**Background**

Households that boil water on the stove want a kettle that calls them when it is ready and can be poured with one hand. We need a stovetop whistling kettle for gas, electric and glass-top stoves. It has a lid for filling, a spout, a handle and a whistle that sounds by itself.

**Goals**

- Boil at least 1.4 L without spitting.
- The hand that lifts the kettle also opens the spout, with no more than 15 N from one finger. The spout shuts again by itself.
- The whistle sounds at the boil. The vessel is always vented, and its pressure stays below 3 kPa even if the whistle clogs.
- The lid stays on while pouring and comes off with a pull of 5 to 25 N. The opening is at least 55 mm wide, for filling and cleaning.
- At least 25 mm of finger room under the handle.
- Places that the hand holds can be held bare at the boil.

**Constraints**

- At most 250 mm long, 220 mm wide and 220 mm high, with the spout open or shut.
- At most 700 g empty.
- A stove face 140 to 190 mm across, which neither rocks nor spins on glass when hot and full.
- The handle takes an upward pull of 75 N above the kettle's centre without lasting bend. The spout's control takes a careless push of 80 N.
- Wetted materials are food-safe at 100 °C.
- 100,000 kettles a year, at a factory cost of 8 US dollars or less.
- The maker presses and welds stainless kitchenware and moulds its own plastic parts. Nothing may need fitting by hand on the line, and each added press tool must earn its place.

---

**What the use asks of the vessel**

Water has to stay below the spout's hole while it boils. I leave room for 1.7 L, with the lower edge of the hole 73 mm above the stove. The body is 190 mm across its seam and the lid sits at 105 mm, which gives about 2.1 L to the brim.

A kettle filled up to the hole would spit, and that can scald. A full mark therefore hangs from the lip of the opening, at one side, where the grip doesn't hide it. It is a steel strap whose foot turns in 58 mm above the stove. There the body holds 1.44 L, and the water is 15 mm below the hole. Beside the foot 57 mm stay free for filling and cleaning.

A body that narrows to a 65 mm opening cannot be drawn together with its floor, so there are two pressings: a dome, open below, and a base. The base's rim is rolled over the dome's foot into a 3.4 mm bead and laser welded to seal it.

Mass sets the sheet. Dome and base have about 94,000 mm² of surface. At 0.5 mm the kettle weighs 580 g. At 0.7 mm it gains 0.2 × 94,000 mm³ at 7.9 mg/mm³, or almost 150 g, and breaks the 700 g limit. So only the dome, which carries the handle, is 0.7 mm thick, and the base is 0.5 mm. The dome has about 62,000 mm² of the surface and gains 98 g, which makes 680 g.

**A bottom that stays off its middle**

A flat sheet can bow down when hot and full, and the kettle then spins on glass. Two pressed steps of 0.7 mm raise the middle by 1.4 mm, so the kettle stands on a ring from about 123 to 160 mm across. The price is less direct contact with a glass top. A clad bottom would spread heat better, but the cost aim rules it out. The base is plain 430, which is cheaper than 304 and expands less. Dome, spout and lid are 304.

**Where the hand goes**

With the spout open, the kettle is 223 mm long. A handle behind the body needs 25 mm for fingers and about 25 mm for itself, which makes 273 mm against a limit of 250. The handle therefore goes over the lid.

A bridge with two feet would load the dome less. It also needs a second neck, with its press tools, welds and polishing, so cost decides for one foot above the spout. The grip ends free at the back.

A pull of 75 N above the centre acts 49 mm from where the grip's steel core enters its weld. That is 3.7 N·m. On a 6 mm rod with a section modulus of 21.2 mm³ it gives about 175 MPa, even without help from the grip's spigot. Cold, 304 carries that even where the weld softens it, with a yield near 210 MPa. At 100 °C the yield is only about 170 MPa. How warm the core gets there, and how much the spigot carries, must still be worked out.

The neck is a 1.5 mm channel, 19 mm wide. It is coped to the spout and stands on the dome with two toes. A U-shaped bracket closes its foot and is welded to the dome between the toes, so the load spreads over spout, toes and bracket.

The dome's skin is worst off just behind the neck's rear toes. At 0.5 mm I estimate 310 MPa there, against a yield near 210 MPa for sheet softened by the weld. In a curved skin such a stress falls at least with the thickness to the power of 1.5. At 0.7 mm it is therefore 310 / 1.4^1.5, or 187 MPa, at most. That is enough cold, but not against 170 MPa at the boil. The toes need a wider footing on the dome, which isn't in the model yet.

**Opening the spout with the thumb**

A trigger under the grip would use finger room: 31 mm less a 9 mm stroke leaves 22. A rod that stands up through the neck is pressed by the thumb and takes none.

The whistle cap hinges on a 2 mm pin and has a bar in its tail, 9 mm from the pin. The rod hooks over and under this bar. A stroke of 9.2 mm, just under the bar's chord of 2 × 9 × sin 31°, swings the cap up 62°, where its arm meets the upper edge of a window in the neck. The raised cap stands between steam and hand.

A torsion spring of 0.8 mm wire shuts the cap. It gives about 25 N·mm shut and 56 N·mm open. Over a lever of 7.7 mm the thumb feels 3 to 7 N, and friction adds to that.

A push of 80 N against the stop puts 80 × 7.7 / 5.5, or 112 N, on the window's edge. With the thumb's own 80 N the pin carries about 190 N. Each end takes 95 N at 3.6 mm, from mid-cheek to mid-wall, which bends a 2 mm pin with about 440 MPa. The pin is hard-drawn 304 wire, which yields at about 700 MPa or more, and is peened outside the neck.

A pull on the rod ends at a lug under the neck's crown, before the hook can run off the bar.

**A whistle that is also the vent**

Two equal dished plates, welded rim to rim, form a small chamber with a 4 mm hole in each side, 5.6 mm apart. One tool makes both. The flat rim of the inner plate rests on the spout's mouth, so no gasket is needed.

The holes are always open. If they clog, the cap lifts: 25 N·mm over 32.5 mm is 0.77 N, and on the spout's 531 mm² bore that is about 1.5 kPa.

**A lid that steam cannot lift**

At 1.5 kPa steam lifts the lid with 6 N, far more than its weight. A bayonet would hold it, but needs a twist and would not give way. A rubber ring wears and adds a part. Instead, a thin skirt under the lid plugs the opening with 0.2 mm of play a side. Four tongues on it carry dimples that snap under a curled lip, 14 mm down.

The lid must also leave under the grip. After a lift of 22 mm the skirt is clear and the knob still has about 9 mm above it, so the lid goes out sideways.

**What the processes ask**

At 100,000 a year press tools and moulds pay.

- **Dome, base, lid and skirt** are drawn, with round corners. The dome is pierced after drawing.
- **Spout** is cut from tube, then beaded and flared in the dome's hole.
- **Neck and cover** are open pressings. Guide hole and pivot hole are drilled after welding, in a jig that sits on the spout's mouth. Weld error then does not reach the cap's seat, and nobody fits caps by hand.
- **Bracket and full mark** come from progressive dies. The mark's die earns its place, because water that spits can scald.
- **Grip, rod and knob** are phenolic, which stays stiff and insulates. The grip's bore tapers for its core pin.
- **Cap** is injection moulded in glass-filled nylon, with slides for the pivot holes and the whistle's slot.
- **Core, pin and spring** start as rod or wire. The grip's metal tip is turned from 303 bar.

Screws, washers and the knob's threaded insert are bought in standard sizes.

**Order of assembly**

1. Swage and weld the spout into the dome, and weld the full mark under the lip of the opening.
2. Weld bracket and core into the neck, and the neck onto spout and dome.
3. Fit the base, roll and weld the seam, test for leaks, drill the neck and polish.
4. Screw the whistle into the cap.
5. Put the rod up through the neck, hook in the cap, add the spring, and peen the pin.
6. Screw on the neck cover. Slide on the grip and clamp it with the tip over a spring washer, which follows the phenolic as it shrinks.
7. Hem lid and skirt, strike the dimples, screw on the knob and press in the lid.

**Check against the brief**

- **Boil 1.4 L:** the volume is met, with 1.7 L below the spout's hole. Spitting is to be tested, and a kettle filled up to the hole will spit. That can scald, so a full mark hangs from the lip of the opening, in sight from above, at 1.44 L. Before release a boil test must show that a kettle filled to the mark doesn't spit.
- **Size:** met, at 223 mm long with the cap open, 190 mm wide and 197 mm high.
- **Mass:** met at nominal sheet, 680 g against 700 g. Sheet 0.03 mm too thick would add 22 g, so it must be ordered to a closer tolerance.
- **Thumb force and self-closing:** met by calculation, 3 to 8 N with friction, and the spring still puts 25 N·mm on the shut cap.
- **Whistle:** to be tested. I estimate that the 4 mm holes pass the steam of roughly 0.8 kW. On a stronger flame the cap lifts and may chatter.
- **Always vented, below 3 kPa:** the whistle's holes are never shut, and the cap starts to lift at about 1.5 kPa. Full flame with clogged holes is to be tested.
- **Lid stays on, and pulls off at 5 to 25 N:** to be tested. I estimate 10 to 20 N. It depends on friction and on a snap of only 0.3 mm a side.
- **Opening:** met, 65 mm, and 57 mm beside the foot of the full mark.
- **Finger room:** met, 31 mm between knob and grip.
- **Bare-hand hold:** to be tested. Grip, rod and knob are phenolic, but neck and tip are metal.
- **Stove face:** met, at 160 mm across the flat ring. Steadiness when hot and full is to be tested.
- **Handle, 75 N:** core and dome hold cold by calculation, but aren't shown to hold at the boil, and grip, neck and welds are to be tested. The dome's weakest spot is just behind the neck's rear toes, with up to 187 MPa against a yield near 210 MPa cold and 170 MPa at 100 °C. The toes' footing must therefore be widened, within the mass limit. Even the cold margin is small and rests on an estimate, so before release a pull test on the hot kettle must show that no bend remains.
- **Control, 80 N:** the pin holds by calculation. Rod and cap are to be tested.
- **Food-safe at 100 °C:** wetted metal is 304 and 430. The grades of nylon, phenolic and PTFE are still to be certified.
- **Cost:** not costed. The plain 430 base, the single handle foot and the shared whistle tool serve it. The dome's thicker sheet and the full mark add to it. Whether it stays within 8 dollars must be worked out before release.

design.py (build123d, millimetres) builds the pieces and their assembly, and ends with product, the parts list, where each made piece names the folder of its shop programs. Its other words: bodies: what moves as one, the first standing still; joins: how the copies of a body hold; joints: a tree, each at 0 in the pose drawn; holds_by: the pair that keeps a setting, or hand, or load; loose: taken away before the rest moves; stops: copies that meet at the end of a range; loops: pins that close a linkage; springs: their two ends; order: each copy with the way it comes from, and how far; show: about six seconds of the product at work; carries: the load of its use; yearly: how many are made in a year; spec: the ratings, loads, sizes and flows of such a product; turn: leaves its place by turning.

FILE: design.py
"""Whistling kettle: a drawn dome on a seamed base, a cantilever handle, and a push rod that flips the whistle cap."""
from functools import cache
from math import acos, asin, atan2, copysign, cos, degrees, radians, sin, sqrt, tan

from build123d import *


def ray(length, angle):
    return Vector(length * cos(radians(angle)), length * sin(radians(angle)))


def place(point, angle=90):
    """A frame at a point (x, z) of the middle plane, whose z axis rises at the angle."""
    return Location((point.X, 0, point.Y), (0, 90 - angle, 0))


# Vessel: it boils 1.44 litres, filled to its mark. Points are (x, z) in the middle plane.
SHEET, DOME_SHEET = 0.5, 0.7  # the dome is thicker, for it carries the handle
SEAM_R, BEAD_R, BEAD_Z = 95, 1.7, 8.5
WALL_R, WALL_TOP = SEAM_R - 2 * BEAD_R + SHEET + DOME_SHEET, 20
SHOULDER, SHOULDER_R = Vector(21, 44.5), 64  # the arc of the upper dome
CREASE_ANGLE, TOP_ANGLE = 16, 72
CREASE, TOP = (SHOULDER + ray(SHOULDER_R, a) for a in (CREASE_ANGLE, TOP_ANGLE))
FILL_R, COLLAR_DEPTH, COLLAR_EDGE, LIP_R, LIP_CURL = 32.5, 14, 2, 1.5, 135  # fill opening and its curled lip
STOVE_R, PAN_R, PAN_EDGE = 82, 88, 4  # underside
STEP_RADII, STEP_H, STEP_RUN = (35, 58), 0.7, 3  # two steps keep the bottom hollow when it is hot and full
CURL = 105  # how far the base's rim is rolled past upright
SPOUT_D, SPOUT_LENGTH, SPOUT_ANGLE = 27, 36, 39.5
SEAT_DEPTH, SEAT_BLEND, ROOT_R, ROOT_H = 2.5, 10, 16, 2  # the flat under the spout, and its root bead
FLARE_R = 15  # inside the dome
ROOT = SHOULDER + ray(SHOULDER_R - SEAT_DEPTH, SPOUT_ANGLE)
MOUTH = ROOT + ray(SPOUT_LENGTH, SPOUT_ANGLE)
MARK_Z, MARK_END = 58, 25  # full mark: the top of its foot, at 1.44 litres, and the foot's distance from the middle
MARK_W, MARK_T, MARK_BEND, MARK_CORNER = 8, 1.2, 1.5, 3

# Lid: four dimples snap under the collar's lip and draw the hem down on the dome. It pulls off at 10 to 20 N; the steam lifts with 6 N.
THIN = 0.4  # sheet of lid, skirt and whistle
LID_R, LID_H, LID_FLAT, LID_CROWN_R = 37.5, 8, 7, 95
HEM, LID_HOLE, LID_LIFT = 2, 4.3, 22
SKIRT_R, SKIRT_DEPTH, SKIRT_EDGE, SKIRT_HOLE = FILL_R - 0.2, 19, 1.5, 58
SKIRT_BAND, SKIRT_TAPER = 6, 8  # the plug, and the lead-in below it
TONGUES, TONGUE_W, SLIT, SLIT_TOP = 4, 10, 1.2, -4
DIMPLE_R, SNAP = 4, 0.3  # a dimple passes the collar so tight, and stays half as tight under its lip
DIMPLE_Z = LIP_R - COLLAR_DEPTH - sqrt(SNAP * (DIMPLE_R + LIP_R))
KNOB_D, KNOB_Z = 24, 10
KNOB_THREAD, INSERT_D, INSERT_L, WASHER_D, WASHER_T = 4, 5, 10, 9, 0.8
KNOB_SCREW_L, KNOB_SCREW_HEAD = 10, (8, 3.1)  # ISO 7045 M4

# Neck
NECK, NECK_R, NECK_CORNER = Vector(26, 132), 57.5, 7  # the arc of its crown
NECK_W, NECK_T = 19, 1.5
COVER, COVER_R, COVER_RISE, COVER_FLAT = Vector(26, 130.5), 39, 2, 7  # the arc of its inner side
COVER_DEPTH = 3.2  # over the lips
JOINT, JOINT_ANGLE, JOINT_TRIM = Vector(41, 177), 150, 0.06  # where the grip meets the neck
RELIEF = [(0, 16), (6, 9)]  # the foot's edge over the spout's bead, where it drains: along the spout's axis, above it
TOE_Y = NECK_W / 2 - NECK_T + 0.4  # where the walls bear on the dome
SCREW_ANGLE, SCREW_D, SCREW_HEAD = -37, 2.5, (5.7, 1.5)  # JIS B 1111 truss head
SCREW_L, SCREW_PITCH, SCREW_SEAT, COVER_HOLE = 4, 0.45, 0.07, 2.9  # its rim bears on the cover's curve
SCREW = COVER + ray(COVER_R, SCREW_ANGLE)
BRACKET_T, BRACKET_BEND, BRACKET_CORNER, BOSS_H = 1.2, 2.8, 3, 1
BRACKET_W, BRACKET_DEPTH, BRACKET_UP, BRACKET_DOWN = NECK_W - 2 * NECK_T - 0.2, 8, 5, 8.2
ON_BRACKET = place(SCREW, SCREW_ANGLE) * Pos(0, 0, SHEET + BOSS_H)

# Grip
TIP, CORE_ANGLE = Vector(-60, 170.5), 5.5
TIP_D, TIP_L, TIP_END_D, TIP_NOSE = 9, 11.5, 5.5, 2.5
TIP_THREAD, TIP_DRILL, TIP_TAP_D, TIP_RECESS = 8.5, 9.6, 3.3, 7.2
LOCK_D, LOCK_T = 7, 1.2  # spring washer DIN 7980 M4, 2.4 high when free: it follows the grip's shrinkage
CORE_D, STUD_D, STUD_PITCH, STUD_L, CORE_IN_TIP = 6, 4, 0.7, 14, 5.5  # the core and its threaded end
CORE_BEND_R, CORE_END = 9, 51.5  # its welded leg ends at this angle on the neck's arc
BORE_D, BORE_FROM, BORE_DRAFT, STUD_HOLE = 6.1, 6, 0.5, 4.5
SPIGOT_L, SPIGOT_DROP, SPIGOT_CORNER, SPIGOT_PLAY = 5, 10.9, 5, 0.15
GRIP_END = 21
GRIP_ROWS = [  # lowest point, highest point, width and fullness of each section
    (TIP - ray(TIP_D / 2, CORE_ANGLE + 90), TIP + ray(TIP_D / 2, CORE_ANGLE + 90), TIP_D, 2),
    (Vector(-44.5, 166), Vector(-45.5, 181.5), 15, 2),
    (Vector(-30, 166), Vector(-30, 187.5), 20, 2),
    (Vector(-15, 166), Vector(-14, 192), 23.5, 2.1),
    (Vector(-1.5, 166.5), Vector(1.5, 194), 25, 2.2),
    (Vector(12, 168), Vector(16.5, 193.5), 24.5, 2.3),
    (Vector(24, 169), Vector(31.5, 190.5), 22.5, 2.6),
    (JOINT + ray(GRIP_END / 2, JOINT_ANGLE + 90), JOINT - ray(GRIP_END / 2, JOINT_ANGLE + 90), NECK_W + 1, 3.2),
]

PIVOT, PIN_D = Vector(78.5, 134), 2  # nearly two pin diameters from the window's edge
PIN_HEAD_D, PIN_HEAD_H = 2.5, 0.4  # peened on the walls, not sunk in them
PIN_HOLE, PIN_POINT = 2.1, 0.4
PIVOT_PLAY, BAR_D, HOOK_PLAY = 0.2, 3, 0.3
SWING, TAIL = 62, 9  # the cap's opening and the crank that the rod pushes
LINK, STROKE = PIVOT + ray(TAIL, 180 - SWING / 2), 2 * TAIL * sin(radians(SWING / 2)) - 0.06
CAP_R, CAP_H, CAP_WAIST, HUB_R = 17.5, 9, 4, 4
CAP_HOLE_R, CAP_WALL, ARM_W, ARM_ROOT, EYE_R, DRAFT = 7, 2.4, 12, 14.5, 2.3, 1
HUB, EYE = ((p - MOUTH).rotate(Axis.Z, 90 - SPOUT_ANGLE) for p in (PIVOT, LINK))  # in the cap's frame
OPEN = radians(SPOUT_ANGLE - 90 + SWING)  # the arm's slope where the window's upper edge stops it
WINDOW_W, WINDOW_LOW, WINDOW_CORNER = ARM_W + 0.5, 123, 0.5
WINDOW_TOP = PIVOT.Y + HUB_R / cos(OPEN) + (NECK.X + NECK_R - PIVOT.X) * tan(OPEN)
PLATE_R, DISH_R, DISH_FLAT, DISH_H, WHISTLE_D = 14.7, 11, 6, 2.8, 4
NOSE_R, NOSE_W, NOSE_SLOT, RIM_SLOPE = 16, 4, 1, 5  # the cap's rim deepens toward its far side, where a slot holds the whistle's nose
TAB_AT, TAB_W, TAB_HOLE, PILOT_D, PILOT_L = 17, 6.4, 2.4, 1.75, 7
TAB_SCREW, TAB_SCREW_L, TAB_SCREW_HEAD = 2.2, 6.5, (4.2, 1.8)  # ST2.2 tapping screw
ROD_D, ROD_L, ROD_LEAN, ROD_EDGE = 7.5, 59, 3.5, 1.8
ROD_OFFSET, ROD_HOLE, GUIDE_Z = 2, 8.2, 34
BLADE_T, HOOK_R, STEM_FROM = 4, 3.4, 16
HOOK_REACH, HOOK_LIP, HOOK_SLOPE = 5, 4.5, -35  # lower and upper jaw; lug and neck cover keep the bar between them
LUG_Z, LUG_OUT, LUG_H, LUG_CORNER = 34.5, 2, 5, 0.5  # a lug under the guide's rear edge takes a pull on the rod
GUIDE = LINK + Vector(-ROD_OFFSET, GUIDE_Z).rotate(Axis.Z, ROD_LEAN)
WIRE_D, COIL_R, COIL_PITCH, COILS, PRELOAD = 0.8, 2.6, 0.85, 7, 60  # 10 degrees of it go as the coil settles on the pin

# The spring's legs: one ends inside the neck's crown, the other passes under the bar in the cap's tail
LEG_TIP = NECK + ray(NECK_R - NECK_T - WIRE_D / 2, -12.5) - PIVOT
LEG_IN = degrees(atan2(-LEG_TIP.Y, -LEG_TIP.X) - asin(COIL_R / LEG_TIP.length))
LEG_OUT = 180 - SWING / 2 + degrees(asin((COIL_R + (BAR_D + WIRE_D) / 2) / TAIL))
FIXED_LEG, MOVING_LEG, WRAP = sqrt(LEG_TIP.length**2 - COIL_R**2), TAIL + 1, 360 * COILS + LEG_OUT - LEG_IN
LEG_END, COIL_L = ray(COIL_R, LEG_OUT - 90) + ray(MOVING_LEG, LEG_OUT), COIL_PITCH * WRAP / 360

# The core runs straight through the grip, then bends down and follows the neck's crown
CORE_SEAT_R, CORE_START = NECK_R - NECK_T - CORE_D / 2, (TIP - NECK).rotate(Axis.Z, -CORE_ANGLE)
CORE_BEND = degrees(acos((CORE_START.Y - CORE_BEND_R) / (CORE_SEAT_R - CORE_BEND_R)))
CORE_RUN, CORE_LEG = (CORE_SEAT_R - CORE_BEND_R) * sin(radians(CORE_BEND)) - CORE_START.X, CORE_ANGLE + 90 - CORE_BEND - CORE_END

SIDE = Plane.XZ
ON_FLOOR = (Align.CENTER, Align.CENTER, Align.MIN)


def sheet_section(line, thickness, side):
    """The section of a sheet that has the line as one face."""
    return Face(line.wire().offset_2d(thickness, side=side))


def turned_sheet(line, thickness, side):
    return revolve(SIDE * sheet_section(line, thickness, side), Axis.Z, mode=Mode.PRIVATE)


@cache
def dome_form(inset):
    """The dome's outside, or the room inside it: a recess for the lid, two arcs with a crease between, a flat for the spout."""
    top, crease, wall = TOP - Vector(0.2 * inset, inset), CREASE - ray(inset, CREASE_ANGLE), WALL_R - inset
    fill, floor = FILL_R + inset, top.Y - COLLAR_DEPTH
    with BuildPart() as form:
        with BuildSketch(Plane.YZ):
            with BuildLine():
                FilletPolyline((0, floor), (fill, floor), (fill, top.Y), top, radius=[COLLAR_EDGE + inset, COLLAR_EDGE - inset])
                RadiusArc(top, crease, SHOULDER_R - inset)
                TangentArc((wall, WALL_TOP), crease, tangent=(0, 1))
                Polyline((wall, WALL_TOP), (wall, BEAD_Z), (0, BEAD_Z), (0, floor))
            make_face()
        revolve(axis=Axis.Z)
        seat = Plane(place(ROOT, SPOUT_ANGLE)).offset(-inset)
        split(bisect_by=seat, keep=Keep.BOTTOM)
        fillet(form.faces().filter_by(seat)[0].edges(), SEAT_BLEND - inset)
    return form.part


def drawn_dome(flange=0):
    """The dome before piercing: its foot curled up in the seam, or as drawn with a flat flange of that width."""
    with BuildPart() as dome:
        add(dome_form(0))
        add(dome_form(DOME_SHEET), mode=Mode.SUBTRACT)
        with BuildSketch(Plane.YZ), Locations((SEAM_R - BEAD_R, BEAD_Z)):  # foot
            Circle(BEAD_R - SHEET)
            Circle(BEAD_R - SHEET - DOME_SHEET, mode=Mode.SUBTRACT)
            Rectangle(2 * BEAD_R, BEAD_R, align=(Align.MAX if flange else Align.CENTER, Align.MAX), mode=Mode.INTERSECT)
        if flange:
            with BuildSketch(Plane.YZ), Locations((SEAM_R - BEAD_R, BEAD_Z - BEAD_R + SHEET)):
                Rectangle(flange, DOME_SHEET, align=(Align.MIN, Align.MIN))
        revolve(axis=Axis.Z)
    return dome.part


def make_dome(flange=0):
    """The dome with foot and collar curled, or as drawn and pierced, with a flange of that width."""
    lip = Vector(FILL_R + LIP_R, TOP.Y - COLLAR_DEPTH + LIP_R)
    with BuildLine() as curl:
        Line((FILL_R, lip.Y + COLLAR_EDGE), (FILL_R, lip.Y))
        CenterArc(lip, LIP_R, 180, LIP_CURL)
    with BuildPart() as dome:
        add(drawn_dome(flange))
        with Locations((0, 0, lip.Y - COLLAR_EDGE)):
            Cylinder(FILL_R - COLLAR_EDGE if flange else lip.X, 4 * COLLAR_EDGE, mode=Mode.SUBTRACT)
        if not flange:
            add(turned_sheet(curl, DOME_SHEET, Side.LEFT).rotate(Axis.Z, 90))
        with Locations(place(ROOT, SPOUT_ANGLE)):
            Cylinder(SPOUT_D / 2, 4 * SHEET, mode=Mode.SUBTRACT)
    return dome.part


def make_full_mark():
    """A strap that hangs from the lip of the fill opening; its foot turns in, in sight from above."""
    x, z = -MARK_T / 2, MARK_Z + COLLAR_DEPTH - TOP.Y
    with BuildLine() as line:
        FilletPolyline((x, 0), (x, z), (MARK_END - FILL_R - LIP_R, z), radius=MARK_BEND)
    with BuildPart() as mark:
        extrude(SIDE.offset(MARK_W / 2) * sheet_section(line, MARK_T, Side.LEFT), MARK_W, dir=(0, 1, 0))
        fillet(mark.edges().filter_by(Axis.Z).group_by(Axis.X)[0], MARK_CORNER)
    return mark.part


def make_base(rim=0):
    """The pan with its seam rolled, or as drawn with an upright rim of that height."""
    ledge, bead = BEAD_Z - BEAD_R, (SEAM_R - BEAD_R, BEAD_Z)
    hollow = len(STEP_RADII) * STEP_H
    steps = [(r + j * STEP_RUN, hollow - (i + j) * STEP_H) for i, r in enumerate(STEP_RADII) for j in (0, 1)]
    with BuildLine() as line:
        FilletPolyline((0, hollow), *steps, (STOVE_R, 0), (PAN_R, ledge), (bead[0], ledge), radius=PAN_EDGE)
        CenterArc(bead, BEAD_R, -90, 90 if rim else 90 + CURL)
        if rim:
            Line((SEAM_R, BEAD_Z), (SEAM_R, BEAD_Z + rim))
    with BuildPart() as base:
        add(turned_sheet(line, SHEET, Side.LEFT))
    return base.part


def make_spout():
    """A tube that grips the dome between its root bead and a flare inside."""
    r = SPOUT_D / 2
    with BuildLine() as line:
        FilletPolyline((r, SPOUT_LENGTH), (r, ROOT_H), (ROOT_R, ROOT_H), (ROOT_R, 0), (r, 0), radius=0.9)
        Polyline((r, 0), (r, -DOME_SHEET), (FLARE_R, -DOME_SHEET))
    with BuildPart() as spout:
        add(turned_sheet(line, SHEET, Side.RIGHT))
    return spout.part


def make_lid(rim=0, hole=LID_HOLE):
    """The lid hemmed over its skirt, or as drawn with a hanging rim of that height."""
    edge = Vector(LID_R - 1.5 * THIN, 1.5 * THIN)
    with BuildLine() as line:
        Line((hole / 2, LID_H), (LID_FLAT, LID_H))
        RadiusArc((LID_FLAT, LID_H), edge + ray(1.5 * THIN, 70), LID_CROWN_R)
        end = CenterArc(edge, 1.5 * THIN, 70, -70 if rim else -160) @ 1
        Line(end, end - (Vector(0, rim) if rim else Vector(HEM, 0)))
    with BuildPart() as lid:
        add(turned_sheet(line, THIN, Side.RIGHT))
    return lid.part


def skirt_form(inset, dimples=False):
    """The skirt's outside, or the room inside it: a flanged cup that tapers below its plug."""
    r, top, floor = SKIRT_R - inset, THIN + inset, inset - SKIRT_DEPTH
    low = r + (floor + SKIRT_BAND) * tan(radians(SKIRT_TAPER))
    with BuildPart() as form:
        with BuildSketch(SIDE) as half:
            Polygon((0, floor), (low, floor), (r, -SKIRT_BAND), (r, top), (2 * LID_R, top), (2 * LID_R, SKIRT_DEPTH), (0, SKIRT_DEPTH), align=None)
            fillet(half.vertices().sort_by_distance((low, floor))[0], SKIRT_EDGE - inset)
            fillet(half.vertices().sort_by_distance((r, top))[0], 1 + inset)
        revolve(half.sketch.rotate(Axis.Z, 180 / TONGUES), Axis.Z)
        if dimples:
            with Locations((0, 0, DIMPLE_Z)), PolarLocations(FILL_R + SNAP - DIMPLE_R, TONGUES):
                Sphere(DIMPLE_R - inset, rotation=(0, 90, 0))
    return form.part


def make_lid_skirt(dimples=True):
    """An open ring with four hanging tongues, or the same before their dimples are struck."""
    with BuildPart() as slits:
        with BuildSketch(Plane.YZ), Locations((0, SLIT_TOP - SKIRT_DEPTH / 2)), GridLocations(TONGUE_W + SLIT, 0, 2, 1):
            SlotOverall(SKIRT_DEPTH, SLIT, rotation=90)
        extrude(amount=LID_R)
    with BuildPart() as skirt:
        add(skirt_form(0, dimples))
        add(skirt_form(THIN, dimples), mode=Mode.SUBTRACT)
        Cylinder(LID_R - 1.5 * THIN, 3 * SKIRT_DEPTH, mode=Mode.INTERSECT)
        Cylinder(SKIRT_HOLE / 2, 3 * SKIRT_DEPTH, mode=Mode.SUBTRACT)
        with PolarLocations(0, TONGUES):
            add(slits.part, mode=Mode.SUBTRACT)
    return skirt.part


def make_knob():
    with BuildPart() as knob:
        with Locations((0, 0, KNOB_Z)):
            Sphere(KNOB_D / 2)
        split(bisect_by=Plane.XY)
        Cylinder(INSERT_D / 2, INSERT_L, align=ON_FLOOR, mode=Mode.SUBTRACT)
    return knob.part


def trim_ends(centre, dome):
    """Cuts a piece of the neck to the grip's face above and to a section of the dome below."""
    split(bisect_by=Plane(place(JOINT - centre, JOINT_ANGLE)).offset(-JOINT_TRIM), keep=Keep.BOTTOM)
    extrude(place(-centre) * dome, 2 * NECK_W, both=True, mode=Mode.SUBTRACT)


def neck_form(inset):
    """Half a disc with a rounded rim: the neck's outside, or the room inside it."""
    with BuildPart() as form:
        with BuildSketch() as half:
            Rectangle(NECK_R - inset, NECK_W - 2 * inset, align=(Align.MIN, Align.CENTER))
            fillet(half.vertices().group_by(Axis.X)[-1], NECK_CORNER - inset)
        revolve(half.sketch.rotate(Axis.Y, -90), Axis.Y, 180)
    return form.part


def make_neck():
    """A curved channel, open toward the lid; its toes stand on the dome and its crown is coped to the spout."""
    with BuildPart() as neck:
        add(neck_form(0))
        add(neck_form(NECK_T), mode=Mode.SUBTRACT)
        with Locations(place(COVER - NECK)):
            Cylinder(COVER_R + COVER_RISE, 2 * NECK_W, rotation=(90, 0, 0), mode=Mode.SUBTRACT)
        trim_ends(NECK, section(dome_form(0), SIDE.offset(TOE_Y), mode=Mode.PRIVATE))
        with BuildSketch(SIDE * Location(ROOT - NECK, SPOUT_ANGLE)):
            Polygon((0, 0), (RELIEF[-1][0], 0), *RELIEF[::-1], align=None)
        extrude(amount=NECK_W, both=True, mode=Mode.SUBTRACT)
        with Locations(place(ROOT - NECK, SPOUT_ANGLE)):
            Cylinder(SPOUT_D / 2, SPOUT_LENGTH, align=ON_FLOOR, mode=Mode.SUBTRACT)
        with Locations(place(GUIDE - NECK, 90 + ROD_LEAN)):
            Cylinder(ROD_HOLE / 2, 3 * ROD_D, mode=Mode.SUBTRACT)
        with BuildSketch(Plane.YZ), Locations((0, (WINDOW_LOW + WINDOW_TOP) / 2 - NECK.Y)):
            RectangleRounded(WINDOW_W, WINDOW_TOP - WINDOW_LOW, WINDOW_CORNER)
        extrude(amount=NECK_R, mode=Mode.SUBTRACT)
        with Locations(place(PIVOT - NECK)):
            Cylinder(PIN_HOLE / 2, 2 * NECK_W, rotation=(90, 0, 0), mode=Mode.SUBTRACT)
    return neck.part


def cover_form(depth=COVER_DEPTH):
    """A crowned strip whose lips lie between the neck's walls, over half a turn."""
    y = NECK_W / 2 - NECK_T - 0.1
    half = [(COVER_R + depth, y), (COVER_R + COVER_RISE, y), (COVER_R, COVER_FLAT / 2)]
    with BuildLine() as line:
        FilletPolyline(*half, *[(r, -w) for r, w in half[::-1]], radius=[1.5, 10, 10, 1.5])
    return revolve(sheet_section(line, SHEET, Side.LEFT).rotate(Axis.Y, -90), Axis.Y, 180, mode=Mode.PRIVATE)


def make_neck_cover():
    with BuildSketch(SIDE) as dome, Locations(SHOULDER):
        Circle(SHOULDER_R + 0.1)
    with BuildPart() as cover:
        add(cover_form())
        trim_ends(COVER, dome.sketch)
        with Locations(place(SCREW - COVER, SCREW_ANGLE)):
            Cylinder(COVER_HOLE / 2, 4 * SHEET, mode=Mode.SUBTRACT)
    return cover.part


def make_bracket():
    """A U that closes the neck's foot between its toes, with a tapped collar for the cover's screw."""
    y = BRACKET_W / 2
    with BuildLine() as line:
        FilletPolyline((-y, BRACKET_DEPTH), (-y, 0), (y, 0), (y, BRACKET_DEPTH), radius=BRACKET_BEND + BRACKET_T)
    with BuildPart() as bracket:
        extrude(Plane.YZ.offset(-BRACKET_UP) * sheet_section(line, BRACKET_T, Side.LEFT), BRACKET_UP + BRACKET_DOWN, dir=(1, 0, 0))
        chamfer(bracket.edges().filter_by(Axis.Y).group_by(Axis.X)[-1].group_by(Axis.Z)[-1], BRACKET_CORNER)  # clears the spout's bead
        add(ON_BRACKET.inverse() * dome_form(0), mode=Mode.SUBTRACT)
        with Locations((0, 0, -BOSS_H)):
            Cylinder((SCREW_D + BRACKET_T) / 2, BOSS_H, align=ON_FLOOR)
        Hole(SCREW_D / 2)
    return bracket.part

def make_grip_core():
    shoulder = STUD_L - CORE_IN_TIP
    with BuildPart() as core:
        with BuildLine(SIDE):
            Line((0, shoulder), (0, CORE_RUN))
            CenterArc((CORE_BEND_R, CORE_RUN), CORE_BEND_R, 180, -CORE_BEND)
            CenterArc((CORE_START.Y, -CORE_START.X), CORE_SEAT_R, 180 - CORE_BEND, -CORE_LEG)
        with BuildSketch(Plane.XY.offset(shoulder)):
            Circle(CORE_D / 2)
        sweep()
        with Locations((0, 0, -CORE_IN_TIP)):
            Cylinder(STUD_D / 2, STUD_L, align=ON_FLOOR)
    return core.part


def grip_section(low, high, width, fullness):
    """An oval across the grip; a fullness of 2 is an ellipse."""
    bulge = lambda v: copysign(abs(v) ** (2 / fullness), v)
    up = (high - low) / 2
    ring = [(up.length * bulge(p.X), width / 2 * bulge(p.Y)) for p in (ray(1, a) for a in range(0, 360, 15))]
    edge = Edge.make_spline([Vector(p) for p in ring], periodic=True, parameters=list(range(len(ring) + 1)))
    return place(low + up - TIP, degrees(atan2(up.Y, up.X)) - 90) * Wire([edge])


def grip_body():
    """The grip's outside, in the frame of its core."""
    return place(Vector(), CORE_ANGLE).inverse() * Solid.make_loft([grip_section(*row) for row in GRIP_ROWS])


def grip_bore():
    """The tapered room for the core, and the hole for its threaded end."""
    length = CORE_RUN + 2 * SPIGOT_L - BORE_FROM
    room = Solid.make_cone(BORE_D / 2, BORE_D / 2 + length * tan(radians(BORE_DRAFT)), length, Plane.XY.offset(BORE_FROM))
    return room + Solid.make_cylinder(STUD_HOLE / 2, BORE_FROM)

def make_grip():
    """Its spigot is drawn up under the neck's crown when the tip is tightened, and backs the cover."""
    to_core, start = place(TIP, CORE_ANGLE).inverse(), Plane.XY.offset(CORE_RUN - 3 * SPIGOT_L)
    joint = Plane(to_core * place(JOINT, JOINT_ANGLE))
    with BuildPart() as spigot:
        with BuildSketch(start), Locations((SPIGOT_DROP, 0)):
            RectangleRounded(GRIP_END, NECK_W - 2 * NECK_T, SPIGOT_CORNER, align=(Align.MAX, Align.CENTER))
        extrude(amount=5 * SPIGOT_L, taper=DRAFT)
        add(to_core * place(NECK) * neck_form(NECK_T + SPIGOT_PLAY), mode=Mode.INTERSECT)
        split(bisect_by=joint, keep=Keep.BOTTOM)
        split(bisect_by=joint.offset(-SPIGOT_L), keep=Keep.TOP)
        with BuildSketch(start):  # room for the core's bend
            Rectangle(GRIP_END, CORE_D + 0.8, align=(Align.MAX, Align.CENTER))
        extrude(amount=5 * SPIGOT_L, mode=Mode.SUBTRACT)
    with BuildPart() as grip:
        add([grip_body(), spigot.part])
        add(grip_bore(), mode=Mode.SUBTRACT)
    return grip.part


def make_tip():
    with BuildPart() as tip:
        Cone(TIP_D / 2, TIP_END_D / 2, TIP_L, align=ON_FLOOR)
        fillet(tip.edges().sort_by(Axis.Z)[-1], TIP_NOSE)
        Cylinder(TIP_RECESS / 2, LOCK_T, align=ON_FLOOR, mode=Mode.SUBTRACT)
        Cylinder(STUD_D / 2, TIP_THREAD, align=ON_FLOOR, mode=Mode.SUBTRACT)
        Cylinder(TIP_TAP_D / 2, TIP_DRILL, align=ON_FLOOR, mode=Mode.SUBTRACT)
        with Locations((0, 0, TIP_DRILL)):
            Cone(TIP_TAP_D / 2, 0, 0.3 * TIP_TAP_D, align=ON_FLOOR, mode=Mode.SUBTRACT)
    return tip.part


def arm_channel():
    """The room between the arm's cheeks; it breaks through at the hub, for the spring and the rod."""
    with BuildPart() as room:
        for start, height in ((-TAB_AT - 3, HUB.Y + HUB_R - CAP_WALL + 0.3), (HUB.X + COIL_R + 1.2, CAP_H)):
            with BuildSketch(Plane.XY.offset(-EYE_R)), Locations((start, 0)):
                Rectangle(start - EYE.X + 2 * EYE_R, ARM_W - 2 * CAP_WALL + 0.2, align=(Align.MAX, Align.CENTER))
            blade = extrude(amount=height + EYE_R, taper=DRAFT, mode=Mode.PRIVATE)
            add(blade.fillet(0.8, blade.edges() - blade.faces().sort_by(Axis.Z)[0].edges()))
    return room.part


def bar_pocket():
    """Over the bar the cheeks' draft opens upward."""
    with BuildPart() as room:
        with BuildSketch(Plane.XY.offset(EYE.Y)), Locations((EYE.X, 0)):
            Rectangle(2 * EYE_R + 1, ARM_W - 2 * CAP_WALL + 0.2)
        extrude(amount=CAP_H, taper=-DRAFT)
    return room.part


def nose_slot():
    """The slot through the cap's rim that takes the whistle's nose."""
    return Pos(NOSE_R, 0, 2 * THIN - NOSE_SLOT / 2) * Box(2 * (CAP_R - PLATE_R), NOSE_W + 0.4, NOSE_SLOT, mode=Mode.PRIVATE)


def make_cap():
    seat, lip, roof = 2 * THIN, CAP_HOLE_R + CAP_WALL, CAP_H - CAP_WALL
    with BuildPart() as arm:
        with BuildSketch(SIDE):
            with BuildLine():
                CenterArc(HUB, HUB_R, 0, 360)
                CenterArc(EYE, EYE_R, 0, 360)
            make_hull()
            Polygon((HUB.X, seat), (-ARM_ROOT, seat), (-ARM_ROOT, HUB.Y + HUB_R), (HUB.X, HUB.Y + HUB_R), align=None)
        extrude(amount=ARM_W, both=True)
        with BuildSketch():
            Rectangle(-3 * EYE.X, ARM_W)
        extrude(amount=CAP_H, both=True, taper=DRAFT, mode=Mode.INTERSECT)
    with BuildPart() as cap:
        with BuildSketch(SIDE):  # a hollow ring round the whistle
            with BuildLine():
                outside = Spline((CAP_R - 1.3, 0), (CAP_R, CAP_WAIST), (CAP_R - 1.2, CAP_H - 1.6), (CAP_R - 5.5, CAP_H), (CAP_HOLE_R + 1.5, CAP_H - 1.3), (CAP_HOLE_R, CAP_WAIST))
                FilletPolyline((lip, CAP_WAIST), (lip + 0.8, roof), (PLATE_R - 1, roof), (PLATE_R - 0.8, seat), radius=1.5)
                Line(outside @ 1, (lip, CAP_WAIST))
                Polyline((PLATE_R - 0.8, seat), (PLATE_R + 0.15, seat), (PLATE_R + 0.2, 0), outside @ 0)
            make_face()
        revolve(axis=Axis.Z)
        with BuildSketch():  # the rim under the whistle's nose
            Circle((outside @ 0).X)
            Circle(PLATE_R + 0.2, mode=Mode.SUBTRACT)
        extrude(amount=-CAP_WALL)
        with BuildSketch(SIDE):
            Polygon((-CAP_R, 0), (0, 0), ray(CAP_R, -RIM_SLOPE), (CAP_R, -CAP_H), (-CAP_R, -CAP_H), align=None)
        extrude(amount=CAP_R, both=True, mode=Mode.SUBTRACT)
        add(nose_slot(), mode=Mode.SUBTRACT)
        add(arm.part)
        add(arm_channel(), mode=Mode.SUBTRACT)
        with Locations((-TAB_AT, 0, 0)):
            Box(TAB_W, TAB_W + 0.4, 2 * seat, mode=Mode.SUBTRACT)
            Cylinder(PILOT_D / 2, PILOT_L, align=ON_FLOOR, mode=Mode.SUBTRACT)
        with Locations(place(HUB)):
            Cylinder((PIN_D + PIVOT_PLAY) / 2, 2 * ARM_W, rotation=(90, 0, 0), mode=Mode.SUBTRACT)
        add(bar_pocket(), mode=Mode.SUBTRACT)
        with Locations(place(EYE)):  # the bar that rod and spring press on
            Cylinder(BAR_D / 2, ARM_W - CAP_WALL, rotation=(90, 0, 0))
    return cap.part


def dished_sheet():
    with BuildLine() as line:
        FilletPolyline((0, DISH_H), (DISH_FLAT, DISH_H), (DISH_R, 0), (2 * PLATE_R, 0), radius=2)
    return turned_sheet(line, THIN, Side.LEFT)


def make_whistle_plate():
    with BuildPart() as plate:
        add(dished_sheet())
        with BuildSketch():
            Circle(PLATE_R)
            SlotCenterPoint((-PLATE_R, 0), (-TAB_AT, 0), TAB_W)
            RectangleRounded(NOSE_R, NOSE_W, 2 * THIN, align=(Align.MIN, Align.CENTER))
            Circle(WHISTLE_D / 2, mode=Mode.SUBTRACT)
            with Locations((-TAB_AT, 0)):
                Circle(TAB_HOLE / 2, mode=Mode.SUBTRACT)
        extrude(amount=2 * DISH_H, mode=Mode.INTERSECT)
    return plate.part


def make_push_rod():
    jaws = [Vector(p).rotate(Axis.Z, HOOK_SLOPE) for p in ((0, -HOOK_R), (HOOK_REACH, -HOOK_R), (HOOK_REACH, 0), (HOOK_LIP, 0), (HOOK_LIP, HOOK_R - 1))]
    top = STEM_FROM + 2 * HOOK_R
    with BuildPart() as rod:
        with BuildSketch(SIDE):  # a hook over and under the cap's bar; it opens toward the pivot, and the neck cover keeps it on
            Circle(HOOK_R)
            Polygon((-HOOK_R, 0), *jaws, (1, top), (-HOOK_R, top), align=None)
            SlotArc(Edge.make_line((0, 0), ray(2 * HOOK_REACH, HOOK_SLOPE)), BAR_D + HOOK_PLAY, mode=Mode.SUBTRACT)
            with Locations((-ROD_OFFSET, LUG_Z)):  # the lug, clear of the neck while the cap is shut
                RectangleRounded(ROD_D / 2 + LUG_OUT, LUG_H, LUG_CORNER, align=(Align.MAX, Align.MAX))
        extrude(amount=BLADE_T / 2, both=True)
        with Locations((-ROD_OFFSET, 0, STEM_FROM)):
            stem = Cylinder(ROD_D / 2, ROD_L - STEM_FROM, align=ON_FLOOR, mode=Mode.PRIVATE)
        add(stem.fillet(ROD_EDGE, stem.edges().filter_by(GeomType.CIRCLE)))
    return rod.part


def make_cap_spring():
    """A torsion spring along z, wound so that opening the cap winds it tighter."""
    coil = Edge.make_helix(COIL_PITCH, COIL_L, COIL_R, center=(0, 0, -COIL_L / 2)).rotate(Axis.Z, LEG_IN - 90)
    start, end = coil @ 0 - ray(FIXED_LEG, LEG_IN), coil @ 1 + ray(MOVING_LEG, LEG_OUT)
    with BuildPart() as spring:
        with BuildSketch(Plane(start, z_dir=ray(1, LEG_IN))):
            Circle(WIRE_D / 2)
        sweep(path=Wire([Edge.make_line(start, coil @ 0), coil, Edge.make_line(coil @ 1, end)]), is_frenet=True)
    return spring.part


def make_screw(d, length, head_d, head_h):
    with BuildPart() as screw:
        Cylinder(head_d / 2, head_h, align=ON_FLOOR)
        fillet(screw.edges().sort_by(Axis.Z)[-1], 0.75 * head_h)
        with Locations((0, 0, head_h)):
            for turn in (0, 90):
                Box(0.55 * head_d, 0.13 * head_d, head_h, rotation=(0, 0, turn), mode=Mode.SUBTRACT)
        with Locations((0, 0, -length / 2)):
            Cylinder(d / 2, length)
    return screw.part


def make_insert():
    with BuildPart() as insert, Locations((0, 0, -INSERT_L / 2)):
        Cylinder(INSERT_D / 2, INSERT_L)
        Cylinder(KNOB_THREAD / 2, INSERT_L, mode=Mode.SUBTRACT)
    return insert.part


def make_washer():
    with BuildPart() as washer:
        Cylinder(WASHER_D / 2, WASHER_T, align=ON_FLOOR)
        Hole(LID_HOLE / 2)
    return washer.part


def make_lock_washer():
    with BuildPart() as washer:
        Cylinder(LOCK_D / 2, LOCK_T, align=ON_FLOOR)
        Hole(LOCK_D / 2 - LOCK_T)
        with Locations((LOCK_D / 2, 0, LOCK_T / 2)):
            Box(LOCK_D / 2, LOCK_T / 5, 4 * LOCK_T, rotation=(30, 0, 0), mode=Mode.SUBTRACT)
    return washer.part


def make_pivot_pin():
    """A length of hard-drawn wire, peened over both walls of the neck."""
    with BuildPart() as pin:
        Cylinder(PIN_HEAD_D / 2, 2 * NECK_W, rotation=(90, 0, 0))
        add(place(NECK - PIVOT) * neck_form(0), mode=Mode.SUBTRACT)
        Cylinder(PIN_D / 2, 2 * NECK_W, rotation=(90, 0, 0))
        add(place(NECK - PIVOT) * neck_form(-PIN_HEAD_H), mode=Mode.INTERSECT)
    return pin.part


if __name__ == "__main__":
    on_mouth, on_core, on_screw = place(MOUTH, SPOUT_ANGLE), place(TIP, CORE_ANGLE), place(SCREW, SCREW_ANGLE)
    lid_top, over, across = TOP.Y + LID_H, Rot(180, 0, 0), Rot(90, 0, 0)
    plate = make_whistle_plate()
    assembly = Compound(children=[
        Location() * make_base(),  # Base-1
        Location() * make_dome(),  # Dome-1
        place(ROOT, SPOUT_ANGLE) * make_spout(),  # Spout-1
        Pos(0, FILL_R + LIP_R, TOP.Y - COLLAR_DEPTH) * Rot(0, 0, 90) * make_full_mark(),  # Full mark-1
        ON_BRACKET * make_bracket(),  # Bracket-1
        place(NECK) * make_neck(),  # Neck-1
        place(COVER) * make_neck_cover(),  # Neck cover-1
        on_screw * Pos(0, 0, -SCREW_SEAT) * over * make_screw(SCREW_D, SCREW_L, *SCREW_HEAD),  # Cover screw-1
        on_core * make_grip_core(),  # Grip core-1
        on_core * make_grip(),  # Grip-1
        on_core * over * make_lock_washer(),  # Tip washer-1
        on_core * over * make_tip(),  # Tip-1
        place(LINK, 90 + ROD_LEAN) * make_push_rod(),  # Push rod-1
        on_mouth * make_cap(),  # Cap-1
        on_mouth * Pos(0, 0, THIN) * plate,  # Whistle plate-1
        on_mouth * Pos(0, 0, THIN) * over * plate,  # Whistle plate-2
        on_mouth * Pos(-TAB_AT, 0, 0) * over * make_screw(TAB_SCREW, TAB_SCREW_L, *TAB_SCREW_HEAD),  # Whistle screw-1
        place(PIVOT) * make_pivot_pin(),  # Pivot pin-1
        place(PIVOT) * across * make_cap_spring(),  # Cap spring-1
        Pos(0, 0, TOP.Y) * make_lid(),  # Lid-1
        Pos(0, 0, TOP.Y) * make_lid_skirt(),  # Lid skirt-1
        Pos(0, 0, lid_top) * make_knob(),  # Knob-1
        Pos(0, 0, lid_top) * over * make_insert(),  # Knob insert-1
        Pos(0, 0, lid_top - THIN - WASHER_T) * make_washer(),  # Knob washer-1
        Pos(0, 0, lid_top - THIN - WASHER_T) * over * make_screw(KNOB_THREAD, KNOB_SCREW_L, *KNOB_SCREW_HEAD),  # Knob screw-1
    ])

Y = [0, 1, 0]
xyz = lambda p: [p.X, 0, p.Y]
SPOUT_WAY, CORE_WAY, SCREW_WAY = (xyz(ray(1, a)) for a in (SPOUT_ANGLE, CORE_ANGLE + 180, SCREW_ANGLE + 180))
NOSE = MOUTH + Vector(NOSE_R, 2 * THIN).rotate(Axis.Z, SPOUT_ANGLE - 90)  # the whistle is swung in about its nose
LUG = LINK + Vector(-ROD_OFFSET - ROD_D / 2, LUG_Z).rotate(Axis.Z, ROD_LEAN)  # the rod is swung upright about its lug
made = lambda folder, material, finish, **more: {"folder": folder, "material": material, "finish": finish, **more}
STEEL, SPRING, BRIGHT, BLACK = "stainless steel 304", "stainless spring steel 301", "polished stainless steel", "#1b1b1b plastic"

product = {
    "name": "Whistling kettle",
    "yearly": 100000,
    "pieces": {
        "Base": made("base", "stainless steel 430", BRIGHT, set=True),
        "Dome": made("dome", STEEL, "brushed stainless steel", set=True),  # polished all over, then brushed above the crease only
        "Spout": made("spout", STEEL, BRIGHT, set=True),
        "Full mark": made("full_mark", STEEL, "stainless steel"),
        "Bracket": made("bracket", STEEL, "stainless steel", threads=[{"male": False, "d": SCREW_D, "pitch": SCREW_PITCH, "from": [0, 0, -BOSS_H], "to": [0, 0, BRACKET_T]}]),
        "Neck": made("neck", STEEL, BRIGHT),
        "Neck cover": made("neck_cover", STEEL, BRIGHT),
        "Grip core": made("grip_core", STEEL, "stainless steel", threads=[{"male": True, "d": STUD_D, "pitch": STUD_PITCH, "from": [0, 0, -CORE_IN_TIP], "to": [0, 0, STUD_L - CORE_IN_TIP]}]),
        "Grip": made("grip", "bakelite", BLACK),
        "Tip": made("tip", "stainless steel 303", BRIGHT, threads=[{"male": False, "d": STUD_D, "pitch": STUD_PITCH, "from": [0, 0, LOCK_T], "to": [0, 0, TIP_THREAD]}]),  # tightened to 0.6 N m, with thread locker
        "Tip washer": {"bought": "spring lock washer M4, DIN 7980, square section, 4.1 x 7 x 1.2", "material": SPRING, "finish": "stainless steel", "grams": 0.19},
        "Push rod": made("push_rod", "bakelite", BLACK),
        "Cap": made("cap", "PA6-GF30", BLACK),
        "Whistle plate": made("whistle_plate", STEEL, "stainless steel"),
        "Pivot pin": made("pivot_pin", STEEL, "stainless steel", set=True),  # hard-drawn wire, as is the grip core
        "Cap spring": made("cap_spring", SPRING, "stainless steel", flexible=True),
        "Lid": made("lid", STEEL, BRIGHT, set=True),
        "Lid skirt": made("lid_skirt", STEEL, "stainless steel", flexible=True, set=True),  # dimpled once it is hemmed in; only its four tongues spring
        "Knob": made("knob", "bakelite", BLACK),
        "Knob insert": {"bought": "INSERT M4x10"},  # a knurled insert for moulding in
        "Knob washer": {"bought": "ptfe washer M4, 4.3 x 9 x 0.8", "material": "ptfe", "finish": "white plastic", "grams": 0.09},  # drawn free; the screw squeezes it by a tenth
        "Knob screw": {"bought": "ISO7045 M4x10", "material": STEEL, "finish": "stainless steel"},  # with a locking patch
        "Cover screw": {"bought": "truss head screw M2.5x4, cross recess", "material": STEEL, "finish": "stainless steel",
                        "threads": [{"male": True, "d": SCREW_D, "pitch": SCREW_PITCH, "from": [0, 0, 0], "to": [0, 0, -SCREW_L]}]},
        "Whistle screw": {"bought": "TAPPING 2.2x6.5", "material": STEEL, "finish": "stainless steel"},
    },
    "bodies": {
        "kettle": ["Base-1", "Dome-1"],
        "cap": ["Cap-1", "Whistle plate-1", "Whistle plate-2", "Whistle screw-1"],
        "rod": ["Push rod-1"],
        "lid": ["Lid-1", "Lid skirt-1", "Knob-1", "Knob insert-1", "Knob washer-1", "Knob screw-1"],
    },
    "joins": [
        ["Base-1", "Dome-1", "crimp"],  # rolled seam
        ["Base-1", "Dome-1", "weld"],  # laser, all round, to seal the seam
        ["Spout-1", "Dome-1", "crimp"],  # swaged
        ["Spout-1", "Dome-1", "weld"],  # laser, round the flare: it seals and carries the handle's load
        ["Full mark-1", "Dome-1", "weld"],  # laser, along its outer side, clear of the lid's dimples
        ["Bracket-1", "Dome-1", "weld"],  # laser, across its end from toe to toe
        ["Neck-1", "Bracket-1", "weld"],  # laser, round the ends of its legs, with the neck's walls clamped onto them
        ["Neck-1", "Spout-1", "weld"],  # laser, round the cope; open over the bead, where the neck drains
        ["Neck-1", "Dome-1", "weld"],  # laser, along both toes
        ["Grip core-1", "Neck-1", "weld"],  # laser, down both sides of the leg, in a fixture that aims the core from the neck's end face
        ["Whistle plate-1", "Whistle plate-2", "weld"],  # laser, round the edge, into one capsule
        ["Pivot pin-1", "Neck-1", "stake"],
        ["Lid-1", "Lid skirt-1", "crimp"],  # hem
        ["Knob-1", "Knob insert-1", "overmould"],
    ],
    "joints": [
        {"name": "cap", "type": "hinge", "on": "kettle", "moves": "cap", "at": xyz(PIVOT), "axis": [0, -1, 0], "range": [0, SWING]},
        {"name": "rod", "type": "turn-slide", "on": "kettle", "moves": "rod", "at": xyz(GUIDE), "axis": xyz(ray(-1, 90 + ROD_LEAN)), "about": Y, "range": [0, STROKE], "holds_by": "hand"},  # the cap's spring returns it
        {"name": "lid", "type": "slide", "on": "kettle", "moves": "lid", "at": [0, 0, TOP.Y], "axis": [0, 0, 1], "range": [0, LID_LIFT], "loose": True, "holds_by": ["Lid skirt-1", "Dome-1"]},  # once clear, it leaves sideways under the grip
    ],
    "loops": [{"between": ["rod", "cap"], "at": xyz(LINK), "axis": Y}],
    "stops": [{"joint": "cap", "at": 0, "between": ["Whistle plate-2", "Spout-1"]}, {"joint": "cap", "at": SWING, "between": ["Cap-1", "Neck-1"]}],
    "springs": [{"copy": "Cap spring-1", "from": ["kettle", [(PIVOT + LEG_TIP).X, COIL_L / 2, (PIVOT + LEG_TIP).Y]],
                 "to": ["cap", [(PIVOT + LEG_END).X, -COIL_L / 2, (PIVOT + LEG_END).Y]]}],

    "order": [
        {"put": ["Base-1"]},
        {"group": "body", "steps": [
            {"put": ["Dome-1"]},
            {"put": ["Spout-1"], "from": SPOUT_WAY, "travel": 30},
            {"put": ["Full mark-1"], "from": [0, 0, -1], "travel": 90},
            {"group": "neck", "steps": [
                {"put": ["Neck-1"]},
                {"put": ["Bracket-1"], "from": SCREW_WAY, "travel": 30},
                {"put": ["Grip core-1"], "from": [-1, 0, -0.3], "travel": 60}]},
            {"put": ["@neck"], "from": xyz(ray(1, 60)), "travel": 80}]},
        {"put": ["@body"], "from": [0, 0, 1], "travel": 30},
        {"group": "cap", "steps": [
            {"put": ["Cap-1"]},
            {"group": "whistle", "steps": [{"put": ["Whistle plate-1"]}, {"put": ["Whistle plate-2"], "from": xyz(ray(-1, SPOUT_ANGLE)), "travel": 20}]},
            {"put": ["@whistle"], "turn": {"at": xyz(NOSE), "axis": [0, -1, 0], "angle": 8}, "path": [xyz(ray(2.5, SPOUT_ANGLE + 98)), xyz(ray(-20, SPOUT_ANGLE))]},
            {"put": ["Whistle screw-1"], "from": xyz(ray(-1, SPOUT_ANGLE)), "travel": 20}]},
        {"put": ["Push rod-1"], "turn": {"at": xyz(LUG), "axis": Y, "angle": 20}, "path": [xyz(ray(-26, 70 + ROD_LEAN)), [-50, 0, 0], [0, -120, 0]]},
        {"put": ["@cap"], "turn": {"at": xyz(LINK), "axis": [0, -1, 0], "angle": 8}, "path": [xyz(ray(7, ROD_LEAN + HOOK_SLOPE)), [60, 0, 0]]},
        {"put": ["Cap spring-1"], "path": [[-5, 0, -8], [-27, 0, 7], [0, -120, 0]]},
        {"put": ["Pivot pin-1"], "from": Y, "travel": 30},
        {"put": ["Neck cover-1"], "turn": {"at": xyz(COVER), "axis": [0, -1, 0], "angle": 17}, "path": [[-20, 0, 0], [0, -120, 0]]},
        {"put": ["Cover screw-1"], "from": SCREW_WAY, "travel": 30},
        {"put": ["Grip-1"], "from": CORE_WAY, "travel": 130},
        {"put": ["Tip washer-1"], "from": CORE_WAY, "travel": 30},
        {"put": ["Tip-1"], "from": CORE_WAY, "travel": 30},
        {"group": "lid", "steps": [
            {"put": ["Lid-1"]},
            {"put": ["Lid skirt-1"], "from": [0, 0, -1], "travel": 20},
            {"group": "knob", "steps": [{"put": ["Knob insert-1"]}, {"put": ["Knob-1"], "from": [0, 0, 1], "travel": 30}]},
            {"put": ["@knob"], "from": [0, 0, 1], "travel": 30},
            {"put": ["Knob washer-1"], "from": [0, 0, -1], "travel": 30},
            {"put": ["Knob screw-1"], "from": [0, 0, -1], "travel": 40}]},
        {"put": ["@lid"], "path": [[0, 0, LID_LIFT], [0, -140, 0]]},
    ],
    "show": [{"move": {"lid": LID_LIFT}, "seconds": 1}, {"move": {"lid": 0}, "seconds": 1}, {"move": {"rod.slide": STROKE}, "seconds": 1.5},
             {"move": {"rod.slide": STROKE}, "seconds": 1.5}, {"move": {"rod.slide": 0}, "seconds": 1}],
    "carries": [{"on": ["Base-1"], "newtons": 20}],  # water to the brim
    "spec": {
        "size": [208, 190, 197], "grams": 680,
        "work": [{"drive": "rod.slide", "by": "finger", "out": "cap", "travel": SWING}],
        "loads": [{"on": "Grip-1", "newtons": 75, "way": [0, 0, 1], "at": [0, 0, 167]}, {"joint": "rod", "newtons": 80}],  # three times the filled weight; a thumb against the stop
        "flows": [{"of": "water", "bar": 0.01, "in": [0, 0, TOP.Y - COLLAR_DEPTH], "out": xyz(MOUTH - ray(5, SPOUT_ANGLE)), "open": {"rod.slide": STROKE}, "bore": 20}],  # never shut: the whistle stays open
    },
}
